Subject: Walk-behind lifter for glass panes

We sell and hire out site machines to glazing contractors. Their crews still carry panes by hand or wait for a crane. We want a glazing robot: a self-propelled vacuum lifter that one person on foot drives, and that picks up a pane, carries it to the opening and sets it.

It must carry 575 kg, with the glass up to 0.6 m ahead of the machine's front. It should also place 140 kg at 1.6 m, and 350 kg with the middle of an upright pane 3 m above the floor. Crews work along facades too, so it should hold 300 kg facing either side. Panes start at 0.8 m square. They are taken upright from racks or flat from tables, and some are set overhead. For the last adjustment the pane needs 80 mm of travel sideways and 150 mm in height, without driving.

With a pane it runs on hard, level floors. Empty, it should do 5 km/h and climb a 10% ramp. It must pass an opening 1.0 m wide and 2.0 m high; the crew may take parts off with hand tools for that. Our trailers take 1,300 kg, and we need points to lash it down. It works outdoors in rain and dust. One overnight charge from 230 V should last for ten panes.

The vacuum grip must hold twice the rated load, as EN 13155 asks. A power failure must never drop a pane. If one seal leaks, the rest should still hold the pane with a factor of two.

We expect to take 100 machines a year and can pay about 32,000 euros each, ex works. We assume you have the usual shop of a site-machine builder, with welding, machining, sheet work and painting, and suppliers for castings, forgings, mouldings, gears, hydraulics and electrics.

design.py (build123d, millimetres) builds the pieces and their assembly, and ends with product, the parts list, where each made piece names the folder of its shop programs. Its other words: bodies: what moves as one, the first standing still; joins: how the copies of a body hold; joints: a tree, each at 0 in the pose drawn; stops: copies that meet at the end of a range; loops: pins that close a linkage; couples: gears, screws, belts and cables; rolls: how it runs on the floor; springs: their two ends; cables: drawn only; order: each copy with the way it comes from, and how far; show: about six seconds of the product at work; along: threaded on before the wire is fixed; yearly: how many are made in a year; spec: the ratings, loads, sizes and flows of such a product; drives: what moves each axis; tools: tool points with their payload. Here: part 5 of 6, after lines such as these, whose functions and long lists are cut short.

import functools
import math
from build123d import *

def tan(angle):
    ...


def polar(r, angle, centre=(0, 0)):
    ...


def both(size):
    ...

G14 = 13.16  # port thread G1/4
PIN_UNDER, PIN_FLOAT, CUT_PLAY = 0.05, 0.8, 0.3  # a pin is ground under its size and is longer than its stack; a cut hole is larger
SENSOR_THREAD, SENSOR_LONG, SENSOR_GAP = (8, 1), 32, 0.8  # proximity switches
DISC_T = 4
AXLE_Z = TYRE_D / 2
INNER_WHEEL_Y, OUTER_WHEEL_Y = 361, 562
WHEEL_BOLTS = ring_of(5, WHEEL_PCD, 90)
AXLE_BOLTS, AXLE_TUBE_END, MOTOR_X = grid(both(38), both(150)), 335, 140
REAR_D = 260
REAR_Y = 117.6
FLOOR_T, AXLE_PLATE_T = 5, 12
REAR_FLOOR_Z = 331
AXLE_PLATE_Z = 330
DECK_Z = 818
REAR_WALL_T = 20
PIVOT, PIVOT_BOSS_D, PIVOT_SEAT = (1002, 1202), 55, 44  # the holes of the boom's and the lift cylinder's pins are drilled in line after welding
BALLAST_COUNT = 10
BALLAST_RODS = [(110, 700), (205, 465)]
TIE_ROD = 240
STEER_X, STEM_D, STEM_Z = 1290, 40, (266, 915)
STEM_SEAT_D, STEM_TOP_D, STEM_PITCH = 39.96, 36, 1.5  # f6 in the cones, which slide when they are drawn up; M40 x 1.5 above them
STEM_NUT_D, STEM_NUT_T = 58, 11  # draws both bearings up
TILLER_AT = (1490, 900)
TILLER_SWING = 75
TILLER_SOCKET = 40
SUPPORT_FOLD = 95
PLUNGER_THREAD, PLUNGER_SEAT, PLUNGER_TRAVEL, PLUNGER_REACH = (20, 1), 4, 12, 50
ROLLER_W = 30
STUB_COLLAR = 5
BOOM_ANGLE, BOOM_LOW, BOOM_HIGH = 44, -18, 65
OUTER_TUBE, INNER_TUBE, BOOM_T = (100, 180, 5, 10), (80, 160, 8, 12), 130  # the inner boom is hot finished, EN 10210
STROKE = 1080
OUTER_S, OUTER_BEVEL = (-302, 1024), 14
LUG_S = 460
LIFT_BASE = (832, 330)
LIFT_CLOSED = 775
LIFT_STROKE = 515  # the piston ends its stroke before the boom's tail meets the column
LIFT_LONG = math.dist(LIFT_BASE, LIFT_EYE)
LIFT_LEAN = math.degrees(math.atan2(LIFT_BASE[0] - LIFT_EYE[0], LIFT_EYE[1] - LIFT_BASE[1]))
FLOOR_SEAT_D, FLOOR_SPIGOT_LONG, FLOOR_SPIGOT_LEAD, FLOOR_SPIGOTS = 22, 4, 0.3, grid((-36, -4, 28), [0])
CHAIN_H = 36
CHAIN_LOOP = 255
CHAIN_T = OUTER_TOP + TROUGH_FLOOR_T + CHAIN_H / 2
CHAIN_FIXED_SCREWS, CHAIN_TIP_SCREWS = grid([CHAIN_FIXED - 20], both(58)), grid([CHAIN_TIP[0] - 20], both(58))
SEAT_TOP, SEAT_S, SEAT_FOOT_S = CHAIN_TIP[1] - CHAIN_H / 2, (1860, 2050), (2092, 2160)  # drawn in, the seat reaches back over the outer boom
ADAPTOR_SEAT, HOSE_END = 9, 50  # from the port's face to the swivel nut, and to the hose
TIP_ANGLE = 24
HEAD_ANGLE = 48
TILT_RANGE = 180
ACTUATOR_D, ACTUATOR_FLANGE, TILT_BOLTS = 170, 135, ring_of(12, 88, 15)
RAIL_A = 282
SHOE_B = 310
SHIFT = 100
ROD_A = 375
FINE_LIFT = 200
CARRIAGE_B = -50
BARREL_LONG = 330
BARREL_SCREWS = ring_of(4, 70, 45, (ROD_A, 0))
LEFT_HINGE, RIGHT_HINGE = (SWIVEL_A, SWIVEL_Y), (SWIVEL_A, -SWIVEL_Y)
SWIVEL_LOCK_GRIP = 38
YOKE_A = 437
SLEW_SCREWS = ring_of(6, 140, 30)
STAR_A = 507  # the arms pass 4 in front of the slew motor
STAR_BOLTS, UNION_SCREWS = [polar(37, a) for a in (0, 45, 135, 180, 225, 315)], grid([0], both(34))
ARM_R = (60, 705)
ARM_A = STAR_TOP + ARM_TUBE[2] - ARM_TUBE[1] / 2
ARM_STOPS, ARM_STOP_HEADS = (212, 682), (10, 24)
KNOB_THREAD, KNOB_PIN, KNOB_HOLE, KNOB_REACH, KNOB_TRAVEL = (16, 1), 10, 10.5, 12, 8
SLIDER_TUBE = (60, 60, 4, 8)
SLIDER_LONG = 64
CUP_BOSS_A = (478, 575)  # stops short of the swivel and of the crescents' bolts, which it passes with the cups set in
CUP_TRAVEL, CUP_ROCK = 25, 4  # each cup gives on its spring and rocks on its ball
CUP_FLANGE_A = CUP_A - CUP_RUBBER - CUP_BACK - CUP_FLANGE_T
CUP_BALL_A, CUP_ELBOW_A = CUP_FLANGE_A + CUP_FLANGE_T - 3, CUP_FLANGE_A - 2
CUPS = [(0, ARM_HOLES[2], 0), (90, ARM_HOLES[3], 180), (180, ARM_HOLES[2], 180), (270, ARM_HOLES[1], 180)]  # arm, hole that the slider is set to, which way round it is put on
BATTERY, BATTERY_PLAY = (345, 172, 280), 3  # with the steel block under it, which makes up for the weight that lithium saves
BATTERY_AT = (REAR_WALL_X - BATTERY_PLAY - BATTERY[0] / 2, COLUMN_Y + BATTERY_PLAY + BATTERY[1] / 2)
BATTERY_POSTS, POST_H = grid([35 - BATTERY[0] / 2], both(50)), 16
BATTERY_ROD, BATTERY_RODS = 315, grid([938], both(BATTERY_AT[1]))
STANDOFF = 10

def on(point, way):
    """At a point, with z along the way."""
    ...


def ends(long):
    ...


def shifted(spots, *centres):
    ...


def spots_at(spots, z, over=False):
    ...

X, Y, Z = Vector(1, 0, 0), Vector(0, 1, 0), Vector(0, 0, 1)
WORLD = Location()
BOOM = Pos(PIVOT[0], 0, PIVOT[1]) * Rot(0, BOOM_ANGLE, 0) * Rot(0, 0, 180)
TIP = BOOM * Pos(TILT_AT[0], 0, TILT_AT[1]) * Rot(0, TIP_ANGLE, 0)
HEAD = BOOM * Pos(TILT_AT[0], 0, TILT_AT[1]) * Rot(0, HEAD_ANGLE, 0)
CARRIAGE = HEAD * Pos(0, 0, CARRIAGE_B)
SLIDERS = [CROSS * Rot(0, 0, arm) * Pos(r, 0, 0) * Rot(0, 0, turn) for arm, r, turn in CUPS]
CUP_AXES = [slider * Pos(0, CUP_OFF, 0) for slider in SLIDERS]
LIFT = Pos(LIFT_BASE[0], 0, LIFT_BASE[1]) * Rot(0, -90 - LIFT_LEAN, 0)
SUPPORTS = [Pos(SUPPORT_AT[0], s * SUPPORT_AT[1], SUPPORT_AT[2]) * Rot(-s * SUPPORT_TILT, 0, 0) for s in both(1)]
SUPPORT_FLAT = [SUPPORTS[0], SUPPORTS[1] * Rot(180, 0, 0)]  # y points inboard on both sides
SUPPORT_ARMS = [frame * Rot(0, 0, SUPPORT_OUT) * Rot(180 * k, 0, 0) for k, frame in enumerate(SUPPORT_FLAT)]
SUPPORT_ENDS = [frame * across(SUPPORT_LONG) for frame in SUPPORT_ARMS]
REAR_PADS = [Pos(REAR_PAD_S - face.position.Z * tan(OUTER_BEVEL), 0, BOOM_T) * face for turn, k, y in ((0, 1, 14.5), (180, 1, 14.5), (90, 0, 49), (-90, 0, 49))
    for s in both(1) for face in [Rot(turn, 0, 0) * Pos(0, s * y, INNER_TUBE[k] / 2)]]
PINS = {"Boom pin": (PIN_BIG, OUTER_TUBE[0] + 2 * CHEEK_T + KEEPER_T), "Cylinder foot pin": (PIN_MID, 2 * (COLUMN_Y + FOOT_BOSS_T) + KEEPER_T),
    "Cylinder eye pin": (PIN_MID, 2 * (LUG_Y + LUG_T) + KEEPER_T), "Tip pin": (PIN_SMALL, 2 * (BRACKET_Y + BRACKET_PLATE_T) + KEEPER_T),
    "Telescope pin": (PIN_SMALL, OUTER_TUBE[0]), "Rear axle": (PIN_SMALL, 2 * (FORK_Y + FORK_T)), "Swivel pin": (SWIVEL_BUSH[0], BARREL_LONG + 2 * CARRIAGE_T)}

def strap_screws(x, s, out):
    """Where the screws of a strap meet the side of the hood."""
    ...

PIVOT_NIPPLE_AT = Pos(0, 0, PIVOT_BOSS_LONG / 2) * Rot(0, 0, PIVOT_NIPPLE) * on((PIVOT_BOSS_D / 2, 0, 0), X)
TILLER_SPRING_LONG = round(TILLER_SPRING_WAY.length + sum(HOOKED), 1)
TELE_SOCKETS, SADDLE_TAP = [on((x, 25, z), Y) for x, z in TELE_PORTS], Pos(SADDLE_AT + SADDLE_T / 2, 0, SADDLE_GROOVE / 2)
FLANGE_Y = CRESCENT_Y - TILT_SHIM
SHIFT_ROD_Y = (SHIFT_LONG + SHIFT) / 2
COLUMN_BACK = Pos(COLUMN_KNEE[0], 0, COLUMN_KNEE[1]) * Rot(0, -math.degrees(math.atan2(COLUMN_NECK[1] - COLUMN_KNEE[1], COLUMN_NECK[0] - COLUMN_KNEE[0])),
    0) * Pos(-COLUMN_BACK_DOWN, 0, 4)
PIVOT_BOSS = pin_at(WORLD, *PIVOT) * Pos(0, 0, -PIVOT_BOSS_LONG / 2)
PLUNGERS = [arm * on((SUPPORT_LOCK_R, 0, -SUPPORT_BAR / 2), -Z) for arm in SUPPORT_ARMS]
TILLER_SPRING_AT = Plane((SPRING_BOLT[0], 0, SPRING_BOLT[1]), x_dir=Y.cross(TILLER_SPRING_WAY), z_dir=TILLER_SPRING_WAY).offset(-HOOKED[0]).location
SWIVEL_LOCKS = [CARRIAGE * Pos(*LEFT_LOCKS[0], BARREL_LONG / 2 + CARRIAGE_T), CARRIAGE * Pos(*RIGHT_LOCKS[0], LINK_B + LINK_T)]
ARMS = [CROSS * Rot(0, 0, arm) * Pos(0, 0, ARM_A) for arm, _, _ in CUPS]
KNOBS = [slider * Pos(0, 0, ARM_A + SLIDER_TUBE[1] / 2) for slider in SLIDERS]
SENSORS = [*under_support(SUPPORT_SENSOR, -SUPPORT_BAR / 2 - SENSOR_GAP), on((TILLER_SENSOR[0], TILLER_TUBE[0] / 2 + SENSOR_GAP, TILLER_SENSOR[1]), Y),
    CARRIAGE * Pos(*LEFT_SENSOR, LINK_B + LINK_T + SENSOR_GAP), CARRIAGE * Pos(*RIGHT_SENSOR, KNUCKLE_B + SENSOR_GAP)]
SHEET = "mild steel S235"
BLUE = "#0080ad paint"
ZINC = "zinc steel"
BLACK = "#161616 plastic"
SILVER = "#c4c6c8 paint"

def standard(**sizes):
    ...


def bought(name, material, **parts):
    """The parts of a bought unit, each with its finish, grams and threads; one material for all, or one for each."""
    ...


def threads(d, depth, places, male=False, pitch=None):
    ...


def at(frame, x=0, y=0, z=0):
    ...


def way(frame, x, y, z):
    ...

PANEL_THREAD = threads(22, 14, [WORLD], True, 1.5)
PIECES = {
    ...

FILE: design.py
    # Screws are class 10.9; those without a lock nut are set with thread locker, but for the thumb screws.
    **standard(Support_screw="ISO4762 M10x60", Yoke_pin_screw="ISO4762 M16x40", Chassis_earth_screw="ISO4762 M6x8", Axle_bolt="ISO4762 M12x35",
        Inner_wheel_bolt="ISO4762 M12x30", Outer_wheel_bolt="ISO4017 M12x20", Wheel_washer="ISO7089 M12", Switch_nut="ISO4035 M8x1",
        Housing_screw="ISO7380 M8x30", Steering_stop_screw="ISO4762 M10x12", Arm_bolt="ISO4017 M12x90", Arm_nut="ISO7040 M12", Spring_bolt="ISO4017 M8x85",
        Spring_nut="ISO7040 M8", Tiller_head_screw="ISO4762 M8x70",
        Battery_rod=f"ROD M8x{BATTERY_ROD}", Battery_nut="ISO7040 M8", Controller_screw="ISO4762 M6x16", Unit_screw="ISO4762 M8x12", Small_unit_screw="ISO4762 M6x10", Board_screw="ISO4762 M3x6",
        Panel_screw="ISO4762 M6x90", Strap_screw="ISO7380 M6x16", Tie_rod=f"ROD M12x{TIE_ROD}", Tie_nut="ISO7040 M12", Clamp_screw="ISO4762 M6x30",
        Pad_bolt="ISO4017 M8x16", Floor_grease_screw="ISO4017 M8x12", Pad_peg="ISO7380 M5x12", Top_pad_peg="ISO7380 M5x8", Side_grease_screw="ISO7380 M5x8", Tie_screw="ISO7380 M5x8",
        Saddle_screw="ISO4762 M5x16", Chain_screw="ISO4762 M6x12", Guard_screw="ISO7380 M5x8", Keeper_screw="ISO7380 M8x16", Blanking_screw="ISO7380 M8x8",
        Manifold_screw="ISO4762 M6x16", Cap_screw="ISO7380 M8x16", Guide_screw="ISO7380 M8x16", Actuator_bolt="ISO4762 M16x40", Crescent_bolt="ISO4762 M10x30",
        Tilt_dowel="ISO2338 12x24", Gib_dowel="ISO2338 8x32", Jack_screw="ISO4017 M10x20",
        Head_valve_screw="ISO4762 M6x20", Gib_screw="ISO4762 M10x40", Guide_rod_screw="ISO4762 M10x50", Shift_screw="ISO4762 M10x30", Rod_nut="ISO7040 M20",
        Carriage_screw="ISO7380 M10x30", Swivel_stop="ISO4762 M12x16", Slew_bolt="ISO4762 M10x30", Union_screw="ISO4762 M6x16", Star_bolt="ISO4762 M10x60",
        Arm_screw="ISO7380 M10x20", Arm_stop="ISO4762 M6x8", Stem_screw="ISO7380 M10x20", Cup_screw="ISO10642 M8x30"),
    **bought("large or penny washer ISO7093 M10, 30 x 2.5, zinc steel", "steel", Stem_washer=(ZINC, 12)),
    **bought("serrated lock washer DIN 6798 A M6, 11 x 0.7, zinc steel", "steel", Earth_washer=(ZINC, 0.4)),
    **bought("grease nipple M6, DIN 71412 A, straight", "zinc steel", Grease_nipple=(ZINC, 3.1, threads(6, 5.5, [WORLD], True))),
    **bought("screw plug DIN908 M8x1, steel, hexagon socket 4", SHEET, Screw_plug=(ZINC, 5.1, threads(8, 8, [WORLD], True, 1))),
    **bought("flat knurled thumb screw DIN 653 M6 x 10 with a nylon locking patch, zinc steel", "steel", Thumb_screw=(ZINC, 20, threads(6, 10, [WORLD], True))),
    **bought("ribbed end plug for tube 50 x 50 x 4", "LDPE", Arm_plug=(BLACK, 18)),
    **bought("self-adhesive rubber pad 100 x 30 x 4", "rubber EPDM", Battery_pad=("#141414 rubber", 14)),
    **bought("large or penny washer ISO7093 M12, 37 x 3, zinc steel", "steel", Tie_washer=(ZINC, 22)),
    **bought("open rubber grommet for a 20 mm hole in a 5 mm wall, bore 14", "rubber NBR", Floor_grommet=("#141414 rubber", 3)),
    **bought("open rubber grommet for a 20 mm hole in an 8 mm wall, bore 14", "rubber NBR", Column_grommet=("#141414 rubber", 3)),
    **bought("open rubber grommet for a 40 mm hole in an 8 mm wall, bore 34", "rubber NBR", Panel_grommet=("#141414 rubber", 6)),
    **bought("open rubber grommet for a 44 mm hole in a 12 mm wall, bore 38", "rubber NBR", Motor_grommet=("#141414 rubber", 9)),
    **bought("open rubber grommet for a 20 mm hole in a 12 mm wall, bore 14", "rubber NBR", Brake_grommet=("#141414 rubber", 4)),
    **bought("self-locking bearing nut M40 x 1.5, 58 x 11", "steel", Stem_nut=(ZINC, 110, threads(STEM_D, STEM_NUT_T, [Pos(0, 0, STEM_NUT_T)], pitch=STEM_PITCH))),
    **bought("inductive proximity sensor M8 x 1, 2 mm, 24 V, IP67", "stainless steel",
        Proximity_switch=("stainless steel", 12, threads(SENSOR_THREAD[0], SENSOR_LONG, [Pos(0, 0, SENSOR_LONG)], True, SENSOR_THREAD[1]))),
    **bought("self-adhesive type plate 92 x 52, aluminium", "aluminium", Type_plate=("aluminium", 10)),
    # Wrapped bushes are sold 0.05 to 0.1 over their H7 seats and close up when pressed in; they are drawn at the seat's size
    **bought("flanged composite bush 30 x 34 x 16, flange 42", "steel backed PTFE", Guide_bush=(ZINC, 32)),
    **bought("flanged composite bush 20 x 23 x 21.5, flange 30", "steel backed PTFE", Swivel_bush=(ZINC, 20)),
    **bought("taper roller bearing 32008, 40 x 68 x 19", "bearing steel 100Cr6", Bearing_cup=("ground steel", 89), Bearing_cone=("ground steel", 181)),
    **bought("sprung index plunger for thin walls, M20 x 1, pin 12 x 46, travel 12, with rest position", "steel",
        Plunger_body=(ZINC, 55, threads(PLUNGER_THREAD[0], PLUNGER_SEAT, [WORLD], True, PLUNGER_THREAD[1])), Plunger=(BLACK, 80)),
    **bought("sprung mini index plunger for thin walls, M16 x 1, pin 10, travel 8", "steel",
        Knob_body=(ZINC, 17, threads(KNOB_THREAD[0], SLIDER_TUBE[2], [WORLD], True, KNOB_THREAD[1])), Knob=(BLACK, 28)),
    **bought("detent pin 16 x 38 with ring, hardened stainless, 120 kN double shear", "stainless steel", Swivel_lock_pin=("stainless steel", 100)),
    **bought("transaxle with differential and 32:1 gearbox, induction motor 24 V 1.2 kW with Hall encoder, "
        "two-stage spring brake 24 V (8 Nm at once, 20 Nm after 1 s), 50 mm shafts, 2000 kg on twin wheels",
        "steel and aluminium", Transaxle=("#303234 paint", 27000, threads(12, 28, spots_at(AXLE_BOLTS, AXLE_PLATE_Z - AXLE_PLATE_T - AXLE_Z))),
        Drive_motor=("#303234 paint", 9000), Drive_brake=(ZINC, 4400), Half_shaft=(ZINC, 6900, threads(12, 18, spots_at(WHEEL_BOLTS, INNER_WHEEL_Y - DISC_T / 2)))),
    **bought("wheel 18 x 6.50-8, turf tread, foam filled, 5 x 112 rim", ("steel", "rubber"), Rim=(SILVER, 3600), Tyre=("#141414 rubber", 9500)),
    **bought("solid rubber wheel 260 x 110 with ball bearings, bore 25, 550 kg", ("steel", "rubber"), Rear_hub=(SILVER, 2400), Rear_tyre=("#141414 rubber", 4200)),
    **bought("tiller head 24 V with twin throttle, belly button and horn, IP65", "PA6-GF30",
        Tiller_head=("#4a4e52 plastic", 1500, threads(8, 15, [on((-25, 0, TILLER_SOCKET / 2), X)])), Tiller_grip=(BLACK, 250), Throttle=("#30ab41 plastic", 50),
        Belly_button=("#c8141e plastic", 80)),
    **bought("lithium iron phosphate battery 12.8 V 160 Ah, 350 A for 5 min, with built-in management for two in series, 345 x 172 x 225, with terminal covers",
        "lithium iron phosphate in ABS", Battery=("#3a3c3e plastic", 20000)),
    **bought("traction controller 24 V 150 A with brake and contactor outputs, IP65", "aluminium and plastic", Traction_controller=("aluminium", 1700)),
    **bought("charger for lithium iron phosphate batteries, 230 V to 29.2 V 20 A, IP66", "aluminium", Charger=("aluminium", 2400)),
    **bought("proportional valve block 24 V, four sections with manual overrides, relief 250 bar, IP65", "steel and aluminium", Valve_block=(ZINC, 7500)),
    **bought("hydraulic power unit 24 V 3 kW, 6 l/min, 250 bar, 7 l tank with filter and breather, thermal switch in the motor, emergency hand pump",
        "steel and aluminium", Power_unit=("#303234 paint", 21500)),
    **bought("vacuum tank 2.4 l with check valve, pump switch (-68 to -78 kPa), latching 3/2 grip and release valve 24 V with signal contact, "
        "and guard switch (-60 kPa) and gauge port at the valve's outlet", "steel", Vacuum_tank=("#303234 paint", 2200)),
    **bought("diaphragm vacuum pump 24 V 60 W, 30 l/min", "aluminium", Vacuum_pump=("aluminium", 1700)),
    **bought("sealed main contactor 24 V 400 A", "copper and plastic", Contactor=(BLACK, 750)),
    **bought("sealed motor contactor 24 V 200 A", "copper and plastic", Pump_contactor=(BLACK, 650)),
    **bought("covered fuse box with strip fuse 355 A, blade fuses 30 A, 15 A and 15 A ahead of it, and a minus bar", "copper and plastic", Fuse_box=(BLACK, 160)),
    **bought("mobile valve controller 24 V, 16 outputs, 16 inputs, CAN, IP67", "aluminium and plastic", Valve_controller=(BLACK, 600)),
    **bought("brass board standoff M3, 10 high, with stud", "brass", Standoff=("brass", 2, threads(3, 6, [WORLD], True), threads(3, 7, [Pos(0, 0, STANDOFF)]))),
    **bought("vacuum gauge 40 mm, 0 to -1 bar, for a 22 mm panel hole, IP65", "stainless steel", Vacuum_gauge=("stainless steel", 90, PANEL_THREAD)),
    **bought("shrouded push button 22 mm, 1 NO, 24 V 3 A, IP65", "plastic", Release_button=("#e0b000 plastic", 50, PANEL_THREAD)),
    **bought("red signal lamp with sounder 22 mm, 6 to 30 V, 20 mA, 95 dB, IP65", "plastic", Alarm_lamp=("#c8141e plastic", 30, PANEL_THREAD)),
    **bought("green signal lamp 22 mm, 24 V, 20 mA, IP65", "plastic", Ready_lamp=("#30ab41 plastic", 25, PANEL_THREAD)),
    **bought("green push button 22 mm, 1 NO, 24 V 3 A, IP65", "plastic", Grip_button=("#30ab41 plastic", 45, PANEL_THREAD)),
    **bought("key switch 22 mm, off and on, 24 V 16 A, IP65", "plastic", Key_switch=(BLACK, 70, PANEL_THREAD)),
    **bought("battery charge indicator 22 mm for lithium iron phosphate, 24 V, LED bar, IP65", "plastic", Battery_gauge=(BLACK, 30, PANEL_THREAD)),
    **bought("battery master switch 250 A (500 A for 5 min) with removable key, for a 22 mm hole, IP67", "copper and plastic",
        Isolator=("#c8141e plastic", 260, threads(22, 18, [Pos(0, 0, 18)], True, 1.5))),
    **bought("round socket 22 mm with plug, 8 poles, 24 V, IP67", "plastic", Pendant_socket=(BLACK, 45, PANEL_THREAD)),
    **bought("pendant control 24 V, CAN, six proportional axes, emergency stop, holding magnet and 6 m coiled lead, IP65", "plastic", Pendant=(BLACK, 800)),
    **bought("sealed round mains inlet 22 mm with cap, fuse T4A and potted terminals, 3 poles, 230 V, IP67", "plastic", Mains_inlet=(BLACK, 40, PANEL_THREAD)),
    **bought("one-piece emergency stop switch for a 22 mm hole, 2 NC, 24 V 3 A, IP65", "plastic", Stop_button=("#c8141e plastic", 60, PANEL_THREAD)),
    **bought("thin panel nut M22x1.5, hexagon 27, 3 thick, brass", "brass", Panel_nut=("brass", 6, threads(22, 3, [Pos(0, 0, 3)], pitch=1.5))),
    **bought("hydraulic cylinder 63/35 x 515, 250 bar, with bushed and greased eyes, counterbalance valve and pressure and stroke sensors to IP65", "steel", Lift_barrel=(BLUE, 12500),
        Lift_rod=("chrome", 6100)),
    **bought("hydraulic cylinder 50/35 x 1080, 250 bar, with double holding valve, 160 bar relief on the piston side and stroke sensor to IP65", "steel",
        Telescope_barrel=(BLUE, 13500, threads(G14, 14, TELE_SOCKETS), threads(5, 7, [SADDLE_TAP])), Telescope_rod=("chrome", 10600)),
    **bought("energy chain 132 x 36, radius 45, 42 links, with end brackets", "PA6-GF30",
        Lower_chain=(BLACK, 140, threads(6, 14, spots_at(CHAIN_FIXED_SCREWS, CHAIN_T - CHAIN_H / 2, True))), Chain_loop=(BLACK, 840),
        Upper_chain=(BLACK, 1420, threads(6, 14, spots_at(CHAIN_TIP_SCREWS, SEAT_TOP, True)))),
    **bought("stud adaptor G1/4 with soft seal to M14 x 1.5, 24 degree cone, 400 bar", "steel",
        Adaptor=(ZINC, 36, threads(G14, 11, [WORLD], True), threads(14, 8, [Pos(0, 0, ADAPTOR_SEAT + 8)], True, 1.5))),
    **bought("crimp hose end with swivel nut M14 x 1.5, 24 degree cone, for 3/16 inch hose, 400 bar", "steel",
        Hose_fitting=(ZINC, 44, threads(14, 8, [Pos(0, 0, 8)], pitch=1.5))),
    **bought("hose tail G1/4 with seal and ear clip, for vacuum hose", "brass", Vacuum_fitting=("brass", 34, threads(G14, 9, [WORLD], True))),
    **bought("helical hydraulic rotary actuator, 180 degrees, 950 cm3, 5250 Nm at 250 bar, foot mount, with holding valves", "steel", Tilt_actuator=(BLUE, 31000),
        Tilt_shaft=(BLUE, 14000, threads(10, 20, [end * place for end in ends(2 * FLANGE_Y) for place in spots_at(TILT_BOLTS, 0)]))),
    **bought("compact proportional valve 24 V, three sections, CAN, IP65", "aluminium", Head_valve=(BLACK, 1300)),
    **bought("two-axis inclinometer 24 V, CAN, IP65", "aluminium", Inclinometer=(BLACK, 120)),
    **bought("through-rod hydraulic cylinder 32/20 x 100, 250 bar, foot mount, with lock valve and stroke sensor to IP65", "steel", Shift_barrel=(BLUE, 1350),
        Shift_rod=("chrome", 700, threads(10, 24, ends(2 * SHIFT_ROD_Y)))),
    **bought("through-rod hydraulic cylinder 50/40 x 200, 250 bar, with guide bushes and lock valves", "steel",
        Fine_lift_barrel=(BLUE, 4900, threads(10, 20, [end * place for end in ends(BARREL_LONG) for place in spots_at(shifted(BARREL_SCREWS, (-ROD_A, 0)), 0)])),
        Fine_lift_rod=("chrome", 6600, threads(20, 46, ends(2 * SHOE_B + 92), True))),
    **bought("hydraulic slewing drive, self-locking worm 62:1, 700 Nm, with orbital oil motor of 25 cm3 and its 90 bar port reliefs", "steel",
        Slew_drive=(BLUE, 8800, threads(10, 20, spots_at(SLEW_SCREWS, YOKE_A, True))), Slew_ring=(ZINC, 2800, threads(10, 24, spots_at(STAR_BOLTS, STAR_A)))),
    **bought("rotary union for vacuum, two passages", "stainless steel", Union_stator=("stainless steel", 500), Union_rotor=("stainless steel", 700)),
    **bought("suction cup 360 mm, NBR lip on an aluminium back plate with sealed screw inserts, 145 kg in shear at a safety factor of 2",
        ("aluminium", "rubber NBR"), Cup_back=("#141414 paint", 2200), Cup=("#141414 rubber", 900)),
}
PIECES["Rear wall"]["threads"] = threads(12, REAR_WALL_T, spots_at(BALLAST_RODS, REAR_WALL_T))


# ---------------------------------------------------------------- bodies and joins
def n(text):
    """Names of copies: 'Skirt 1-2, Deck' gives Skirt-1, Skirt-2 and Deck-1."""
    found = []
    for item in text.split(", "):
        piece, _, numbers = item.rpartition(" ") if item[-1].isdigit() else (item, "", "1")
        first, _, last = numbers.partition("-")
        found += [f"{piece}-{k}" for k in range(int(first), int(last or first) + 1)]
    return found


def joined(how, piece, others):
    return [[n(piece)[0], other, how] for other in n(others)]


def wheel_set(k):
    return n(f"Half shaft {k}, Rim {2 * k - 1}-{2 * k}, Tyre {2 * k - 1}-{2 * k}, Spacer inner flange {k}, Spacer tube {k}, Spacer outer flange {k}, Inner wheel bolt {5 * k - 4}-{5 * k}, "
             f"Wheel washer {5 * k - 4}-{5 * k}, Outer wheel bolt {5 * k - 4}-{5 * k}")


SIDES, CUP_NUMBERS = {1: "left", 2: "right"}, range(1, len(CUPS) + 1)
BODIES = {
    "chassis": n("Floor"),
    **{f"{s} wheels": wheel_set(k) for k, s in SIDES.items()},
    "fork": n("Fork bridge, Fork leg 1-2, Fork strap 1-2, Stem, Stem collar, Steering stop screw 1-2, Bearing cone 1-2, Bearing shield 1-2, Stem nut, Stop sleeve, Steering hub, Arm plate 1-2, Arm top, "
              "Arm bolt 1-3, Arm nut 1-3, Spring bolt, Spring nut, Tiller spring, Proximity switch 3, Switch nut 3, Screw plug, Friction washer 1-2, Rear axle, Axle spacer, Pin cap 1-2, Cap screw 1-2"),
    **{f"{s} rear wheel": n(f"Rear hub {k}, Rear tyre {k}") for k, s in SIDES.items()},
    "tiller": n("Tiller foot, Spring eye, Tiller crank, Tiller neck, Tiller head, Tiller grip 1-2, Throttle 1-2, Belly button, Tiller head screw"),
    **{f"{s} support": n(f"Support arm {k}, Roller stub {k}, Plunger body {k}, Pin cap {16 + k}, Cap screw {16 + k}") for k, s in SIDES.items()},
    **{f"{s} roller": n(f"Roller {k}") for k, s in SIDES.items()},
    **{f"{s} plunger": n(f"Plunger {k}") for k, s in SIDES.items()},
    "lift barrel": n("Lift barrel"),
    "lift rod": n("Lift rod"),
    "outer boom": n("Outer boom, Boom doubler, Mouth plate 1-2, Side shim 1-2, Pad shim, Boom end, Cheek 1-2, Lug plate, Cylinder lug 1-2, Trough floor, Trough side, Trough stay, Hose bracket, Clamp bracket 1-2, Hose clamp 1-4, Clamp screw 1-4, "
                    "Floor pad, Pad cover, Pad bolt 1-4, Floor grease screw 1-4, Side pad 1-2, Top pad, Pad peg 1-12, Top pad peg 1-2, Side grease screw 1-6, Tie screw 1-7, Grease nipple 2-3, Telescope barrel, Saddle, Saddle cap, Saddle screw, "
                    "Lower chain, Chain screw 1-2, Chain guide 1-2, Chain guard, Guard screw 1-4, Manifold 1, Manifold screw 1-2, Adaptor 1-4, Adaptor 9-12, Adaptor 17-18, Hose fitting 1-4, Hose fitting 9-12, "
                    "Hose fitting 17-18, Vacuum fitting 1-2, Vacuum fitting 5-6, Boom pin, Cylinder eye pin, Telescope pin 1, Cylinder keeper 2, Boom keeper, Keeper screw 2, Keeper screw 5, Blanking screw 2, Blanking screw 5, "
                    "Boom pin cap 1-2, Pin cap 5-8, Pin cap 19-20, Cap screw 5-8, Cap screw 19-20, Guide screw 1-2"),
    "inner boom": n("Inner boom, Tail stiffener, Telescope rod, Rear pad 1-8, Rear shim 1-8, Tip plate 1-2, Tip sleeve 1-2, Seat foot, Seat side 1-2, Seat, Tie screw 8-15, Upper chain, Chain screw 3-4, Manifold 2, Manifold screw 3-4, "
                    "Adaptor 5-8, Adaptor 13-16, Hose fitting 5-8, Hose fitting 13-16, Vacuum fitting 3-4, Vacuum fitting 7-8, Telescope pin 2, Tip pin 1-2, Tip keeper 1-2, Keeper screw 3-4, Blanking screw 3-4, "
                    "Pin cap 9-14, Cap screw 9-14, Bracket plate 1-2, Foot plate, Tilt actuator, Actuator bolt 1-4"),
    "chain loop": n("Chain loop"),
    "head frame": n("Tilt shaft, Tilt shim 1-2, Crescent 1-2, Crescent bolt 1-24, Tilt dowel 1-4, Rail 1-2, Upright 1-2, Head valve, Inclinometer, Head valve screw 1-4, Shift rod 1-2, Jack screw 1-4"),
    "slide": n("Shoe 1-2, Shoe shim 1-2, Shoe pad 1-2, Gib 1-4, Gib dowel 1-8, Gib screw 1-6, Guide rod screw 1-2, Shift barrel 1-2, Shift screw 1-4, Fine lift rod, Rod nut 1-2, Guide rod"),
    "carriage": n("Fine lift barrel, Carriage plate 1-2, Carriage screw 1-8, Guide bush 1-2, Swivel stop 1, Swivel pin, Pin cap 15-16, Cap screw 15-16, Proximity switch 4, Switch nut 4"),
    "link": n("Link plate 1-2, Link tube, Swivel bush 1-2, Yoke pin, Yoke pin screw 1-2, Swivel stop 2, Proximity switch 5, Switch nut 5"),
    **{f"{s} lock pin": n(f"Swivel lock pin {k}") for k, s in SIDES.items()},
    "yoke": n("Knuckle 1-2, Yoke plate, Guide bush 3-4, Slew drive, Slew bolt 1-6, Union stator"),
    "cross": n("Slew ring, Union rotor, Union screw 1-2, Star back, Star base, Star, Star bolt 1-6, Cup arm 1-4, Arm plug 1-4, Arm stop 1-4, Thumb screw 1-4, Arm screw 1-8"),
    **{f"slider {k}": n(f"Slider {k}, Cup boss {k}, Knob body {k}") for k in CUP_NUMBERS},
    **{f"knob {k}": n(f"Knob {k}") for k in CUP_NUMBERS},
    **{f"stem {k}": n(f"Cup stem {k}, Stem washer {k}, Stem screw {k}, Cup spring {k}") for k in CUP_NUMBERS},
    **{f"cup {k}": n(f"Cup flange {k}, Cup back {k}, Cup {k}, Cup screw {4 * k - 3}-{4 * k}") for k in CUP_NUMBERS},
}
JOINS = [
    *joined("weld", "Floor", "Front wall, Support rib 1-2"),
    *joined("weld", "Rear floor", "Steering stop, Column front, Battery frame 1-2"),
    *joined("weld", "Bumper", "Lashing eye 1-2"),
    *joined("weld", "Ballast shelf", "Lashing eye 3-4"),
    *[join for k in SIDES for join in (
        *joined("weld", f"{SIDES[k].title()} spine",
            f"Floor, Front wall, Axle plate, Rear floor, Column front, Column back, Pivot boss, Foot boss {k}, Mid wall {k}, Rear wall {k}, Ballast shelf, Deck, Controller shelf"),
        *joined("weld", f"Skirt {k}", f"Floor, Front wall, Rear floor, Mid wall {k}, Rear wall {k}, Ballast shelf, Bumper, Support rib 1-2"),
        *joined("weld", f"Rear wall {k}", "Rear floor, Ballast shelf, Deck"),
        *joined("weld", f"Mid wall {k}", "Floor, Deck"),
        *joined("weld", f"Support top {k}", "Support rib 1-2"),
        *joined("weld", f"Support bottom {k}", "Support rib 1-2"),
        *joined("press", f"Support arm {k}", f"Roller stub {k}"),
        *joined("weld", f"Spacer tube {k}", f"Spacer inner flange {k}, Spacer outer flange {k}"),
        *joined("press", f"Bearing housing {k}", f"Bearing cup {k}"),
        *joined("weld", f"Fork strap {k}", f"Fork bridge, Fork leg {k}"),
        *joined("glue", f"Battery bar {k}", f"Battery pad {2 * k - 1}-{2 * k}"),
        *joined("press", f"Crescent {k}", f"Tilt dowel {2 * k - 1}-{2 * k}"),
        *joined("press", f"Shoe {k}", f"Gib dowel {4 * k - 3}-{4 * k}"),
        *joined("weld", f"Arm plate {k}", "Steering hub, Arm top"),
        *joined("weld", f"Tip plate {k}", "Inner boom, Tip sleeve 1-2"),
        *joined("weld", f"Seat side {k}", "Seat foot, Seat"),
        *joined("weld", f"Rail {k}", "Crescent 1-2, Upright 1-2"),
        *joined("press", f"Carriage plate {k}", f"Guide bush {k}"),
        *joined("press", f"Knuckle {k}", f"Guide bush {2 + k}"),
        *joined("press", f"Link plate {k}", f"Swivel bush {k}"))],
    *joined("weld", "Axle plate", "Front wall"),
    *joined("glue", "Left spine", "Type plate"),
    *joined("glue", "Pivot boss", "Pivot bush 1-2"),
    *[join for k in SIDES for join in (*joined("rests", f"Battery {k}", f"Battery block {k}"), *joined("rests", f"Battery block {k}", "Rear floor"))],
    *joined("magnet", "Pendant", "Ballast plate 10"),
    *joined("weld", "Tiller foot", "Spring eye"),
    *joined("weld", "Fork bridge", "Fork leg 1-2, Stem, Stem collar"),
    *joined("weld", "Tiller crank", "Tiller foot, Tiller neck"),
    *joined("weld", "Outer boom", "Boom doubler, Mouth plate 1-2, Pad cover, Boom end, Cheek 1-2, Lug plate, Trough floor, Hose bracket"),
    *joined("weld", "Lug plate", "Cylinder lug 1-2"),
    *joined("weld", "Trough floor", "Trough side, Trough stay"),
    *joined("weld", "Cheek 2", "Clamp bracket 1-2"),
    *joined("press", "Inner boom", "Rear pad 1-8"),
    *joined("weld", "Inner boom", "Tail stiffener, Seat foot"),
    *joined("weld", "Foot plate", "Bracket plate 1-2"),
    *joined("weld", "Link tube", "Link plate 1-2"),
    *joined("weld", "Yoke plate", "Knuckle 1-2"),
    *joined("weld", "Star base", "Star back, Star"),
    *[join for k in CUP_NUMBERS for join in (*joined("press", f"Cup arm {k}", f"Arm plug {k}"), *joined("weld", f"Slider {k}", f"Cup boss {k}"))],
]

# ---------------------------------------------------------------- joints and drives
LEFT = [0, -1, 0]
RIGHT = [0, 1, 0]
FRONT = [-1, 0, 0]
REAR = [1, 0, 0]
ABOVE = [0, 0, 1]
BELOW = [0, 0, -1]
OUT = {1: LEFT, 2: RIGHT}
BOOM_OUT = way(BOOM, 1, 0, 0)
BOOM_IN = way(BOOM, -1, 0, 0)
BOOM_UP = way(BOOM, 0, 0, 1)
BOOM_DOWN = way(BOOM, 0, 0, -1)
AHEAD = way(HEAD, 1, 0, 0)
BEHIND = way(HEAD, -1, 0, 0)
HEAD_UP = way(HEAD, 0, 0, 1)
HEAD_DOWN = way(HEAD, 0, 0, -1)
LIFT_RANGE = [BOOM_LOW - BOOM_ANGLE, BOOM_HIGH - BOOM_ANGLE]
LEAN_RANGE = [LIFT_LEAN - math.degrees(math.atan2(LIFT_BASE[0] - x, z - LIFT_BASE[1])) for angle in (BOOM_LOW, BOOM_HIGH)
    for x, z in [polar(LUG_S, 180 - angle, PIVOT)]]
TELE_RANGE, LOCK_PULL = (-STROKE, 0), SWIVEL_LOCK_GRIP + 16
REACHES = [[stop_r + s * (head + SLIDER_LONG) / 2 - r for stop_r, head, s in zip(ARM_STOPS, ARM_STOP_HEADS, (1, -1))] for _, r, _ in CUPS]
TILT_LOW = -HEAD_ANGLE + TIP_ANGLE - TILT_RANGE / 2


def joint(name, kind, on_body, moves, point, axis, span=None, **words):
    return {"name": name, "type": kind, "on": on_body, "moves": moves, "at": list(point), "axis": axis, **({"range": list(span)} if span else {}), **words}


def stop(name, value, between):
    return {"joint": name, "at": value, "between": n(between)}


def drive(name, by, rated, peak, speed):
    return {"joint": name, "by": n(by), "rated": rated, "peak": peak, "speed": speed, "brake": True}


JOINTS = [
    *[joint(f"{s} drive", "hinge", "chassis", f"{s} wheels", (0, OUT[k][1] * INNER_WHEEL_Y, AXLE_Z), LEFT) for k, s in SIDES.items()],
    joint("steering", "hinge", "chassis", "fork", (STEER_X, 0, DECK_Z), ABOVE, both(90), holds_by="hand"),
    *[joint(f"{s} rear wheel", "hinge", "fork", f"{s} rear wheel", (STEER_X, OUT[k][1] * REAR_Y, REAR_D / 2), LEFT) for k, s in SIDES.items()],
    joint("tiller", "hinge", "fork", "tiller", (TILLER_AT[0], 0, TILLER_AT[1]), RIGHT, (0, TILLER_SWING)),
    *[item for k, s in SIDES.items() for item in (
        joint(f"{s} support", "hinge", "chassis", f"{s} support", at(SUPPORTS[k - 1]), way(SUPPORT_FLAT[k - 1], 0, 0, 1), (0, SUPPORT_FOLD),
            holds_by=n(f"Plunger {k}, Support top {k}"), after={f"{s} lock": PLUNGER_TRAVEL}),
        joint(f"{s} lock", "slide", f"{s} support", f"{s} plunger", at(PLUNGERS[k - 1]), way(PLUNGERS[k - 1], 0, 0, 1), (0, PLUNGER_TRAVEL),
            holds_by=n(f"Plunger body {k}, Plunger {k}")),
        joint(f"{s} roller", "hinge", f"{s} support", f"{s} roller", at(SUPPORT_ENDS[k - 1], 0, 0, STUB_COLLAR + ROLLER_W / 2), way(SUPPORT_ENDS[k - 1], 0, 0, 1)))],
    joint("boom lift", "hinge", "chassis", "outer boom", at(BOOM), RIGHT, LIFT_RANGE),
    joint("lift cylinder", "hinge", "chassis", "lift barrel", at(LIFT), RIGHT, (math.floor(LEAN_RANGE[0]), math.ceil(LEAN_RANGE[1]))),
    joint("lift stroke", "slide", "lift barrel", "lift rod", at(LIFT, LIFT_CLOSED), way(LIFT, 1, 0, 0),
        (round(LIFT_CLOSED - LIFT_LONG, 2), round(LIFT_CLOSED + LIFT_STROKE - LIFT_LONG, 2))),
    joint("telescope", "slide", "outer boom", "inner boom", at(BOOM, OUTER_S[1], 0, BOOM_T), BOOM_OUT, TELE_RANGE),
    joint("chain loop", "slide", "outer boom", "chain loop", at(BOOM, CHAIN_LOOP, 0, CHAIN_T), BOOM_OUT, (-STROKE / 2, 0)),
    joint("tilt", "hinge", "inner boom", "head frame", at(HEAD), RIGHT, (-TILT_LOW - TILT_RANGE, -TILT_LOW)),
    joint("side shift", "slide", "head frame", "slide", at(HEAD, RAIL_A), LEFT, both(SHIFT / 2)),
    joint("fine lift", "slide", "slide", "carriage", at(CARRIAGE, ROD_A), HEAD_UP, (-FINE_LIFT / 2 - CARRIAGE_B, FINE_LIFT / 2 - CARRIAGE_B)),
    # The swivel goes 90 degrees to either side, by hand, with the pane upright: pull that side's pin, swing to the stop, and put the pin in its second hole.
    joint("left swivel lock", "slide", "carriage", "left lock pin", at(SWIVEL_LOCKS[0]), HEAD_UP, (0, LOCK_PULL), comes_out=True),
    joint("left swivel", "hinge", "carriage", "link", at(CARRIAGE, *LEFT_HINGE), HEAD_UP, (0, 90), holds_by=n("Swivel lock pin 1, Link plate 1"),
        after={"left swivel lock": LOCK_PULL}),
    joint("right swivel lock", "slide", "link", "right lock pin", at(SWIVEL_LOCKS[1]), HEAD_UP, (0, LOCK_PULL), comes_out=True),
    joint("right swivel", "hinge", "link", "yoke", at(CARRIAGE, *RIGHT_HINGE), HEAD_UP, (-90, 0), holds_by=n("Swivel lock pin 2, Knuckle 1"),
        after={"right swivel lock": LOCK_PULL}),
    joint("rotation", "hinge", "yoke", "cross", at(CARRIAGE, STAR_A), AHEAD),
    *[item for k in CUP_NUMBERS for item in (
        joint(f"cup {k} reach", "slide", "cross", f"slider {k}", at(SLIDERS[k - 1], 0, 0, ARM_A), way(ARMS[k - 1], 1, 0, 0), REACHES[k - 1],
            holds_by=n(f"Knob {k}, Cup arm {k}"), after={f"cup {k} lock": KNOB_TRAVEL}),
        joint(f"cup {k} lock", "slide", f"slider {k}", f"knob {k}", at(KNOBS[k - 1]), AHEAD, (0, KNOB_TRAVEL), holds_by=n(f"Knob body {k}, Knob {k}")),
        joint(f"cup {k} give", "slide", f"slider {k}", f"stem {k}", at(CUP_AXES[k - 1], 0, 0, CUP_BOSS_A[1]), BEHIND, (0, CUP_TRAVEL)),
        joint(f"cup {k} rock", "ball", f"stem {k}", f"cup {k}", at(CUP_AXES[k - 1], 0, 0, CUP_BALL_A), AHEAD, both(CUP_ROCK),
            holds_by=n(f"Cup stem {k}, Cup flange {k}")))],
]
SPRINGS = [
    {"copy": "Tiller spring-1", "from": ["fork", at(TILLER_SPRING_AT)], "to": ["tiller", at(TILLER_SPRING_AT, 0, 0, TILLER_SPRING_LONG)]},
    *[{"copy": f"Cup spring-{k}", "from": [f"slider {k}", at(axis, 0, 0, CUP_BOSS_A[1])], "to": [f"cup {k}", at(axis, 0, 0, CUP_FLANGE_A)]}
        for k, axis in enumerate(CUP_AXES, 1)],
]
STOPS = [
    stop("steering", -90, "Steering stop screw 1, Steering stop"), stop("steering", 90, "Steering stop screw 2, Steering stop"),
    *[stop("tiller", end, "Tiller foot, Stop sleeve") for end in (0, TILLER_SWING)],
    *[stop(f"{s} support", end, f"Support arm {k}, Support sleeve {2 + k}") for k, s in SIDES.items() for end in (0, SUPPORT_FOLD)],
    *[stop("telescope", end, "Telescope rod, Telescope barrel") for end in TELE_RANGE],
    *[stop("side shift", end, "Shift rod 1, Shift barrel 1") for end in both(SHIFT / 2)],
    *[stop("fine lift", end - CARRIAGE_B, "Fine lift rod, Fine lift barrel") for end in both(FINE_LIFT / 2)],
    stop("left swivel", 0, "Link plate 2, Fine lift barrel"), stop("left swivel", 90, "Link plate 2, Swivel stop 1"),
    stop("right swivel", 0, "Knuckle 2, Link tube"), stop("right swivel", -90, "Knuckle 2, Swivel stop 2"),
    *[stop(f"cup {k} reach", end, f"Slider {k}, {screw} {k}") for k in CUP_NUMBERS for screw, end in zip(("Arm stop", "Thumb screw"), REACHES[k - 1])],
    *[stop(f"cup {k} give", end, f"{piece} {k}, Cup boss {k}") for k in CUP_NUMBERS for end, piece in ((0, "Stem washer"), (CUP_TRAVEL, "Cup stem"))],
]
# The oil works at 230 bar (rated) and is relieved at 250 bar (peak); holding valves and the worm are the brakes.
# Load chart: 575 kg with the telescope drawn in, at every boom angle (0.75 m past the bumper with the boom level, where 765 kg would tip it). Further out, with a third
# in hand too: 400 kg at 1 m, 280 kg at 1.3 m, 155 kg at 1.8 m, and never more than 400 kg at full stroke. At most 350 kg swung to the side, and only with that support out.
# The valve controller keeps to it from the lift cylinder's pressure, the strokes of both cylinders, and the switches on swivel and supports.
# While a swivel hinge is open, it lets the side shift run only from the middle toward that side, away from the crescent; it centres the shift before the head is swung.
# With a hinge open it also keeps the head within 5 degrees of upright, by the head's inclinometer, so that the pane's weight never twists the carriage round its rod.
# The brake's first stage gives 1140 N at the tyres, which stops 575 kg within a second and lifts no wheel. The second follows after that second, with or without power:
# 2840 N, more than the motor's 2360, hold the bare machine on 25 % and the laden one on 16 %.
# With a pane gripped the motor is held to 1140 N and 0.5 m/s, and to 0.1 m/s once the telescope is out or the chassis leans by 2 %. From 5 % nose down or 3 % across
# (3 % and 2 % with the telescope out) the chassis inclinometer sounds the horn and leaves only lowering, drawing in and backing off; ramps are taken with the pane uphill.
DRIVES = [
    # One motor and one brake serve both sides through the differential; each side is listed with half of the torque.
    *[{**drive(f"{s} drive", f"Transaxle, Half shaft {k}", 73, 265, 424), "with": f"{SIDES[3 - k]} drive"} for k, s in SIDES.items()],
    # The lift is given with the boom level. Its lever shortens as the boom rises, to 13300 N m at the top, where the chart asks 10600
    drive("boom lift", "Lift barrel, Lift rod", 29700, 32300, 4),
    drive("telescope", "Telescope barrel, Telescope rod", 23000, 25000, 50),  # drawing in; its own relief holds the push to 31000
    drive("tilt", "Tilt actuator, Tilt shaft", 4830, 5250, 6),
    drive("side shift", "Shift rod 1, Shift barrel 1", 11200, 12200, 20),
    drive("fine lift", "Fine lift rod, Fine lift barrel", 16200, 17600, 20),
    drive("rotation", "Slew drive, Slew ring", 620, 700, 9),
]

# ---------------------------------------------------------------- order of assembly
def put(what, source=None, travel=60):
    step = {"put": [what] if what.startswith("@") else n(what)}
    return {**step, "from": source, "travel": travel} if source else step


def lead(what, *moves):
    return {**put(what), "path": [list(move) for move in moves]}


def group(name, *steps):
    return {"group": name, "steps": [step for item in steps for step in (item if isinstance(item, list) else [item])]}


def sides(piece, travel=60, first=1, count=1, ways=(LEFT, RIGHT)):
    """The copies of a piece on two opposite sides, so many on each."""
    return [put(f"{piece} {first + k * count}-{first + (k + 1) * count - 1}", source, travel) for k, source in enumerate(ways)]


def kept(keeper, k, ways):
    """A keeper with its screw, and the screw that closes the same hole on the other side."""
    return [put(keeper, ways[0], 20), put(f"Keeper screw {k}", ways[0], 25), put(f"Blanking screw {k}", ways[1], 15)]


def pinned(pin, first, ways=(LEFT, RIGHT), keeper=()):
    """A pin, its keeper if it has one, its two caps and their screws."""
    return [put(pin, ways[0], PINS[n(pin)[0].rpartition("-")[0]][1] + 20), *(kept(*keeper, ways) if keeper else []), *sides("Pin cap", 20, first, 1, ways),
        *sides("Cap screw", 25, first, 1, ways)]


def switch(k):
    out = way(SENSORS[k - 1], 0, 0, 1)
    return [put(f"Proximity switch {k}", out, 40), put(f"Switch nut {k}", out, 40)]


BOOM_SIDES, HEAD_ENDS = (RIGHT, LEFT), (HEAD_UP, HEAD_DOWN)
CHASSIS_STEPS = [
    put("Floor"), put("Front wall", FRONT), put("Axle plate", ABOVE), put("Left spine", ABOVE), put("Rear floor", BELOW, 100),
    put("Column front", RIGHT, 300), put("Right spine", ABOVE, 1000), put("Battery frame 1-2", ABOVE),
    put("Pivot boss", LEFT, 120), *sides("Foot boss", 30), *sides("Mid wall", 250), *sides("Rear wall", 250), put("Ballast shelf", REAR), *sides("Skirt"), put("Bumper", FRONT),
    put("Lashing eye 1-2", FRONT), put("Lashing eye 3-4", BELOW), put("Deck", ABOVE, 450), put("Column back", way(COLUMN_BACK, 0, 0, -1), 300),
    put("Controller shelf", ABOVE), put("Steering stop", BELOW), put("Support rib 1-2", BELOW),
    *[put(f"{piece} {k}", way(SUPPORT_FLAT[k - 1], 0, -1, 0), 250) for k in SIDES for piece in ("Support top", "Support bottom")], *sides("Pivot bush", 40),
    put("Grease nipple 1", way(PIVOT_BOSS * PIVOT_NIPPLE_AT, 0, 0, 1), 30), put("Type plate", LEFT),
    put("Column grommet", way(COLUMN_BACK, 0, 0, -1), 20), put("Panel grommet", RIGHT, 20), put("Motor grommet, Brake grommet", ABOVE, 20),
    put("Floor grommet", ABOVE, 20),
]
SUPPORT_STEPS = [step for k, s in SIDES.items() for along_arm, under in [(way(SUPPORT_ARMS[k - 1], 1, 0, 0), way(SUPPORTS[k - 1], 0, 0, -1))] for step in (
    group(f"{s} support", put(f"Support arm {k}"), put(f"Support sleeve {k}", under),
        *[put(f"{piece} {number}", along_arm) for piece, number in (("Roller stub", k), ("Roller", k), ("Pin cap", 16 + k), ("Cap screw", 16 + k))]),
    put(f"@{s} support", along_arm, 220), put(f"Support screw {k}", under, 80), put(f"Support sleeve {2 + k}", way(SUPPORT_FLAT[k - 1], 1, 0, 0), 60),
    put(f"Support screw {2 + k}", under, 80), put(f"Plunger body {k}, Plunger {k}", under, 90), *switch(k))]
AXLE_STEPS = [
    put("Transaxle, Drive motor, Drive brake, Half shaft 1-2", BELOW, 200), put("Axle bolt 1-4", ABOVE, 50),
    *[step for k, s in SIDES.items() for step in (
        put(f"Rim {2 * k - 1}, Tyre {2 * k - 1}", OUT[k], 150),
        group(f"{s} spacer", put(f"Spacer inner flange {k}"), put(f"Spacer tube {k}", OUT[k]), put(f"Spacer outer flange {k}", OUT[k])),
        put(f"@{s} spacer", OUT[k], 120),
        put(f"Inner wheel bolt {5 * k - 4}-{5 * k}", OUT[k], 230), put(f"Rim {2 * k}, Tyre {2 * k}", OUT[k], 120),
        put(f"Wheel washer {5 * k - 4}-{5 * k}", OUT[k], 120), put(f"Outer wheel bolt {5 * k - 4}-{5 * k}", OUT[k], 120))],
]
STEERING_STEPS = [
    *sides("Bearing housing", 40, ways=(BELOW, ABOVE)), *sides("Housing screw", 40, 1, 4, (BELOW, ABOVE)), put("Bearing cup 1, Bearing cone 1", BELOW, 40),
    put("Bearing cup 2, Bearing cone 2", ABOVE, 40),
    group("fork", put("Fork bridge"), put("Fork leg 1-2", BELOW), sides("Fork strap"), put("Stem", ABOVE), put("Stem collar", ABOVE, 650), put("Bearing shield 1", ABOVE, 650),
        put("Steering stop screw 1-2", ABOVE, 20), put("Rear hub 1, Rear tyre 1", BELOW, 200), put("Rear hub 2, Rear tyre 2", BELOW, 200),
        put("Axle spacer", BELOW, 200), pinned("Rear axle", 1)),
    put("@fork", BELOW, 750), put("Bearing shield 2", ABOVE, 100), put("Stem nut", ABOVE, 100),
    group("steering arm", put("Steering hub"), put("Arm plate 1", LEFT), put("Arm top", RIGHT), put("Arm plate 2", RIGHT), put("Spring bolt", LEFT, 100),
        put("Spring nut", RIGHT, 30), switch(3), put("Screw plug", LEFT, 20)),
    put("@steering arm", ABOVE, 100),
    put("Arm bolt 1", LEFT, 100), put("Arm nut 1", RIGHT, 30),
    group("tiller", put("Tiller foot"), put("Spring eye", FRONT), put("Tiller crank", ABOVE), put("Tiller neck", ABOVE),
        put("Tiller head, Tiller grip 1-2, Throttle 1-2, Belly button", ABOVE), put("Tiller head screw", REAR, 100)),
    put("Friction washer 1-2", ABOVE, 80), put("@tiller", ABOVE, 100), put("Stop sleeve", REAR), put("Arm bolt 2-3", LEFT, 100), put("Arm nut 2-3", RIGHT, 30),
    lead("Tiller spring", (12, 0, -12), (40, 0, -40)),
]
SUPPLY_STEPS = [
    put("Lift barrel, Lift rod", way(LIFT, 1, 0, 0), 1000), lead("Cylinder foot pin", (0, -140, 0), (0, 0, 1000)),
    *[lead(piece, (0, 25 * OUT[k][1], 0), (0, 0, 1000)) for piece, k in (("Cylinder keeper 1", 1), ("Keeper screw 1", 1), ("Blanking screw 1", 2))],
    *[lead(f"{piece} {2 + k}", (0, 25 * OUT[k][1], 0), (0, 0, 1000)) for piece in ("Pin cap", "Cap screw") for k in SIDES],
    lead("Valve block", (0, 0, 10), (-110, 0, 0), (0, 0, 1400)),
    put("Traction controller, Charger, Contactor, Pump contactor, Fuse box, Valve controller, Inclinometer 2, Power unit, Vacuum pump 1-2, Vacuum tank 1-2", ABOVE, 1400),
    put("Controller screw 1-12, Unit screw 1-8, Small unit screw 1-16", ABOVE, 1400),
    *[step for k, s in SIDES.items() for step in (
        lead(f"Battery block {k}", (0, 0, 80), (0, 300 * OUT[k][1], 0)),
        lead(f"Battery {k}", (0, 0, 80), (0, 300 * OUT[k][1], 0)), put(f"Battery pad {2 * k - 1}-{2 * k}", ABOVE, 40),
        lead(f"Battery bar {k}", (-13, 0, 0), (0, 0, 30), (0, 200 * OUT[k][1], 0)), put(f"Battery rod {k}", ABOVE, 330), put(f"Battery nut {k}", ABOVE, 40))],
    put("Standoff 1-6", LEFT, 300), put("Vacuum board", LEFT, 300), put("Board screw 1-6", LEFT, 300),
    put("Tie rod 1-4", REAR, 30), *[put(f"Ballast plate {2 * k + 1}-{2 * k + 2}", REAR, 230) for k in range(BALLAST_COUNT)], put("Tie washer 1-4", REAR, 30),
    put("Tie nut 1-4", REAR, 30),
]
# While the floor pad goes in, the inner boom is nearly drawn in and is lifted at the mouth, into the room that the top pad fills later
PAD_LIFT = [(FLOOR_SPIGOT_LONG + CUT_PLAY) * c for c in BOOM_UP]
LIFTED = n("Inner boom, Tail stiffener, Tip plate 1-2, Tip sleeve 1-2, Seat foot, Seat side 1-2, Seat, Tie screw 8-15, Telescope barrel, Telescope rod, Saddle, Saddle cap, "
    "Saddle screw, Telescope pin 2, Pin cap 9-10, Cap screw 9-10, Rear shim 1-8, Rear pad 1-8")
BOOM_STEPS = [
    group("cylinder", put("Telescope barrel, Telescope rod"), put("Saddle", BOOM_DOWN, 40), put("Saddle cap", BOOM_UP, 40), put("Saddle screw", BOOM_UP, 45)),
    group("inner boom", put("Inner boom"), put("Tail stiffener", BOOM_IN, 130), sides("Tip plate", ways=BOOM_SIDES), put("Tip sleeve 1-2", LEFT, 200), put("Seat foot", BOOM_UP),
        sides("Seat side", ways=BOOM_SIDES), put("Seat", BOOM_UP), sides("Tie screw", 15, 8, 4, BOOM_SIDES), put("@cylinder", BOOM_IN, 1500),
        pinned("Telescope pin 2", 9, BOOM_SIDES),
        [put(f"{piece} {k}", way(BOOM * pad, 0, 0, 1), 20) for k, pad in enumerate(REAR_PADS, 1) for piece in ("Rear shim", "Rear pad")]),
    group("boom", put("Outer boom"), put("Boom end", BOOM_IN), sides("Cheek", ways=BOOM_SIDES), sides("Mouth plate", ways=BOOM_SIDES), put("Lug plate", BOOM_DOWN), put("Cylinder lug 1-2", BOOM_DOWN),
        put("Trough floor, Boom doubler", BOOM_UP), put("Pad cover", BOOM_DOWN), put("Trough side", LEFT), put("Trough stay", RIGHT),
        put("Hose bracket, Clamp bracket 1-2", LEFT), sides("Tie screw", 15, 1, 2, BOOM_SIDES), put("Tie screw 5-7", LEFT, 15),
        put("@inner boom", BOOM_OUT, 1450), {**lead("Floor pad", PAD_LIFT, [250 * c for c in BOOM_OUT]), "aside": dict.fromkeys(LIFTED, PAD_LIFT)},
        pinned("Telescope pin 1", 7, BOOM_SIDES),
        [put(pad, BOOM_OUT, 250) for pad in ("Side pad 1", "Side pad 2", "Top pad", "Side shim 1", "Side shim 2", "Pad shim")],
        put("Pad bolt 1-4, Floor grease screw 1-4", BOOM_DOWN, 25), sides("Pad peg", 15, 1, 6, BOOM_SIDES), sides("Side grease screw", 15, 1, 3, BOOM_SIDES),
        put("Top pad peg 1-2", BOOM_UP, 15), put("Manifold 1-2", BOOM_UP), put("Manifold screw 1-4", BOOM_DOWN, 20), put("Grease nipple 2-3", LEFT, 15),
        sides("Vacuum fitting", 20, 1, 4, (BOOM_IN, BOOM_OUT)),
        *[[*sides(piece, 20, 1, 8, (BOOM_IN, BOOM_OUT)), put(f"{piece} 17-18", LEFT, 20)] for piece in ("Adaptor", "Hose fitting")],
        *[[put(f"Hose clamp {2 * k - 1}", out, 30), put(f"Hose clamp {2 * k}", out, 30), put(f"Clamp screw {2 * k - 1}-{2 * k}", out, 35)]
            for k, out in enumerate((BOOM_UP, BOOM_IN), 1)],
        put("Chain guide 1-2", BOOM_UP), sides("Pin cap", 20, 19, 1, BOOM_SIDES), sides("Guide screw", 20, ways=BOOM_SIDES),
        put("Lower chain, Chain loop, Upper chain", BOOM_UP, 200), put("Chain screw 1-4", BOOM_DOWN, 20), put("Chain guard", BOOM_UP), put("Guard screw 1-4", RIGHT, 15)),
    put("@boom", ABOVE, 350), put("Boom pin", RIGHT, 150), *kept("Boom keeper", 5, BOOM_SIDES), *sides("Boom pin cap", 20, ways=BOOM_SIDES),
    *sides("Cap screw", 25, 19, 1, BOOM_SIDES),
]
COVER_STEPS = [
    *pinned("Cylinder eye pin", 5, BOOM_SIDES, ("Cylinder keeper 2", 2)), lead("Hood", (0, 0, 6), (-400, 0, 60), (0, 0, 300)),
    group("panel", put("Panel"), put("Vacuum gauge 1-2, Alarm lamp, Ready lamp, Grip button, Key switch, Stop button, Pendant socket, Battery gauge", RIGHT),
        put("Panel nut 1-9", LEFT, 100), sides("Release button", ways=(FRONT, REAR)), lead("Panel nut 10", (42, 0, 0), (0, -100, 0)),
        lead("Panel nut 11", (-42, 0, 0), (0, -100, 0))),
    put("Mains inlet", ABOVE), put("Panel nut 12", BELOW, 40), lead("Isolator", (0, 0, -45), (0, 200, 0)), put("Panel nut 13", ABOVE, 40),
    put("Earth washer", RIGHT), put("Chassis earth screw", RIGHT),
    put("Panel gasket, Panel spacer 1-2", RIGHT), put("@panel", RIGHT, 100), put("Panel screw 1-2", RIGHT, 100),
    *[lead(piece, (0, 0, 33), (0, 200 * OUT[k][1], 0)) for k, s in SIDES.items() for piece in (f"{s.title()} cover", f"Front strap {k}", f"Rear strap {k}")],
    *[put(f"Strap screw {2 * k + 1}-{2 * k + 2}", way(strap_screws(0, 2 * (k % 2) - 1, 0)[0], 0, 0, 1), 25) for k in range(4)], put("Pendant", RIGHT),
]
HEAD_STEPS = [
    group("carriage", put("Fine lift barrel, Fine lift rod"), sides("Carriage plate", 260, ways=HEAD_ENDS), sides("Carriage screw", 40, 1, 4, HEAD_ENDS),
        sides("Guide bush", 30, ways=HEAD_ENDS), put("Swivel stop 1", HEAD_UP, 20), put("Guide rod", HEAD_UP, 560),
        *[[group(f"shoe {k}", put(f"Shoe {k}"), put(f"Shift barrel {k}, Shift rod {k}", HEAD_ENDS[2 - k]),
        put(f"Shift screw {2 * k - 1}-{2 * k}", HEAD_ENDS[2 - k], 40), sides("Jack screw", 30, 2 * k - 1, 1, BOOM_SIDES)),
        put(f"@shoe {k}", HEAD_ENDS[k - 1], 100)] for k in (1, 2)],
        sides("Rod nut", 40, ways=HEAD_ENDS), switch(4)),
    group("star", put("Star back"), put("Star base", AHEAD), put("Star", AHEAD)),
    group("yoke", put("Yoke plate"), sides("Knuckle", ways=HEAD_ENDS), sides("Guide bush", 30, 3, 1, HEAD_ENDS), put("Yoke pin", HEAD_UP, 300),
        put("Slew drive, Slew ring", AHEAD), put("Slew bolt 1-6", BEHIND, 40), put("@star", AHEAD), put("Star bolt 1-6", AHEAD, 70),
        put("Union stator, Union rotor", AHEAD, 150), put("Union screw 1-2", AHEAD, 30)),
    group("link", put("Link tube"), sides("Link plate", ways=HEAD_ENDS), sides("Swivel bush", 30, ways=HEAD_ENDS), put("Swivel stop 2", HEAD_UP, 20),
        put("@yoke", AHEAD, 120), sides("Yoke pin screw", 50, ways=HEAD_ENDS), switch(5)),
    group("head frame", put("Rail 1"), put("Upright 1-2", HEAD_DOWN), put("Rail 2", HEAD_DOWN), sides("Crescent", ways=BOOM_SIDES)),
    group("bracket", put("Foot plate"), sides("Bracket plate", ways=BOOM_SIDES), put("Tilt actuator, Tilt shaft", way(TIP, 1, 0, 0)),
        put("Actuator bolt 1-4", way(TIP, 1, 0, 0), 60)),
    put("@bracket", way(TIP, 1, 0, 0), 150), *[step for k in (1, 2) for step in pinned(f"Tip pin {k}", 9 + 2 * k, BOOM_SIDES, (f"Tip keeper {k}", 2 + k))],
    *sides("Tilt shim", 20, ways=BOOM_SIDES), put("@head frame", AHEAD, 200), *sides("Crescent bolt", 40, 1, 12, BOOM_SIDES),
    *sides("Tilt dowel", 30, 1, 2, BOOM_SIDES), put("Head valve, Inclinometer", HEAD_UP), put("Head valve screw 1-4", HEAD_UP, 30),
    *sides("Shoe pad", 40, ways=HEAD_ENDS[::-1]), *sides("Shoe shim", 40, ways=HEAD_ENDS[::-1]), put("@carriage", AHEAD, 200), *sides("Gib", 40, 1, 2, HEAD_ENDS),
    *sides("Gib dowel", 40, 1, 4, HEAD_ENDS), *sides("Gib screw", 50, 1, 3, HEAD_ENDS), *sides("Guide rod screw", 70, ways=HEAD_ENDS),
    put("@link", AHEAD, 120), *pinned("Swivel pin", 15, HEAD_ENDS), put("Swivel lock pin 1-2", HEAD_UP, LOCK_PULL),
    *[step for k, (_, r, _) in enumerate(CUPS, 1) for outward in [way(ARMS[k - 1], 1, 0, 0)] for step in (
        group(f"arm {k}", put(f"Cup arm {k}"), put(f"Arm stop {k}", BEHIND, 15)), put(f"@arm {k}", outward, 130), put(f"Arm screw {2 * k - 1}-{2 * k}", AHEAD, 30),
        group(f"slider {k}", put(f"Slider {k}"), put(f"Cup boss {k}", way(SLIDERS[k - 1], 0, 1, 0))), put(f"@slider {k}", outward, ARM_R[1] + SLIDER_LONG - r),
        put(f"Knob body {k}, Knob {k}", AHEAD, 30), put(f"Thumb screw {k}", BEHIND, 15), put(f"Arm plug {k}", outward, 30),
        group(f"cup {k}", put(f"Cup flange {k}"), put(f"Cup stem {k}", AHEAD, 140), put(f"Cup back {k}, Cup {k}", AHEAD),
            put(f"Cup screw {4 * k - 3}-{4 * k}", AHEAD, 40), put(f"Cup spring {k}", BEHIND, 130)),
        put(f"@cup {k}", AHEAD, 120), put(f"Stem washer {k}", BEHIND, 45), put(f"Stem screw {k}", BEHIND, 60))],
]


# ---------------------------------------------------------------- cables and hoses
RUBBER = "black rubber"
RED = "#b01818 plastic"
GREY = "#8d9296 plastic"
EARTH = "#a8c020 plastic"


def leg(body, frame, *points):
    return [(body, Vector(at(frame, *point))) for point in points]


def fixed(*points):
    return leg("chassis", WORLD, *points)


def cable(d, finish, *legs, bend=0):
    """Straight runs with rounded corners; the first corner on another body is the one that flexes."""
    bodies, corners = zip(*(corner for part in legs for corner in part))
    runs = [b - a for a, b in zip(corners, corners[1:])]
    backs = [0, *((bend or 6 * d) * tan(a.get_angle(b) / 2) for a, b in zip(runs, runs[1:])), 0]
    room = [min(1, run.length / (a + b or 1)) for run, a, b in zip(runs, backs, backs[1:])]
    through = [(bodies[0], corners[0], runs[0])]
    for k in range(1, len(runs)):
        back = backs[k] * min(room[k - 1], room[k])
        through += [(bodies[k - 1], corners[k] - runs[k - 1].normalized() * back, runs[k - 1]), (bodies[k], corners[k] + runs[k].normalized() * back, runs[k])]
    through.append((bodies[-1], corners[-1], runs[-1]))
    kept = [a for a, b in zip(through[1:], through[2:]) if (b[1] - a[1]).length > 3 and (a[1] - corners[0]).length > 3]
    return {"d": d, "finish": finish, "through": [[body, [round(c, 1) for c in point], [round(c, 3) for c in run.normalized()]]
        for body, point, run in (through[0], *kept, through[-1])]}


def rise(x, y, z, to):
    """From a terminal straight up."""
    return (x, y, z), (x, y, to)


def drop(x, y, z, start):
    """Straight down to a terminal."""
    return (x, y, start), (x, y, z)


def post(k, outer):
    """The inner or outer post of the left (1) or right (2) battery."""
    x, y = BATTERY_POSTS[outer]
    return BATTERY_AT[0] + x, OUT[k][1] * (BATTERY_AT[1] + y), REAR_FLOOR_Z + BATTERY[2] + POST_H
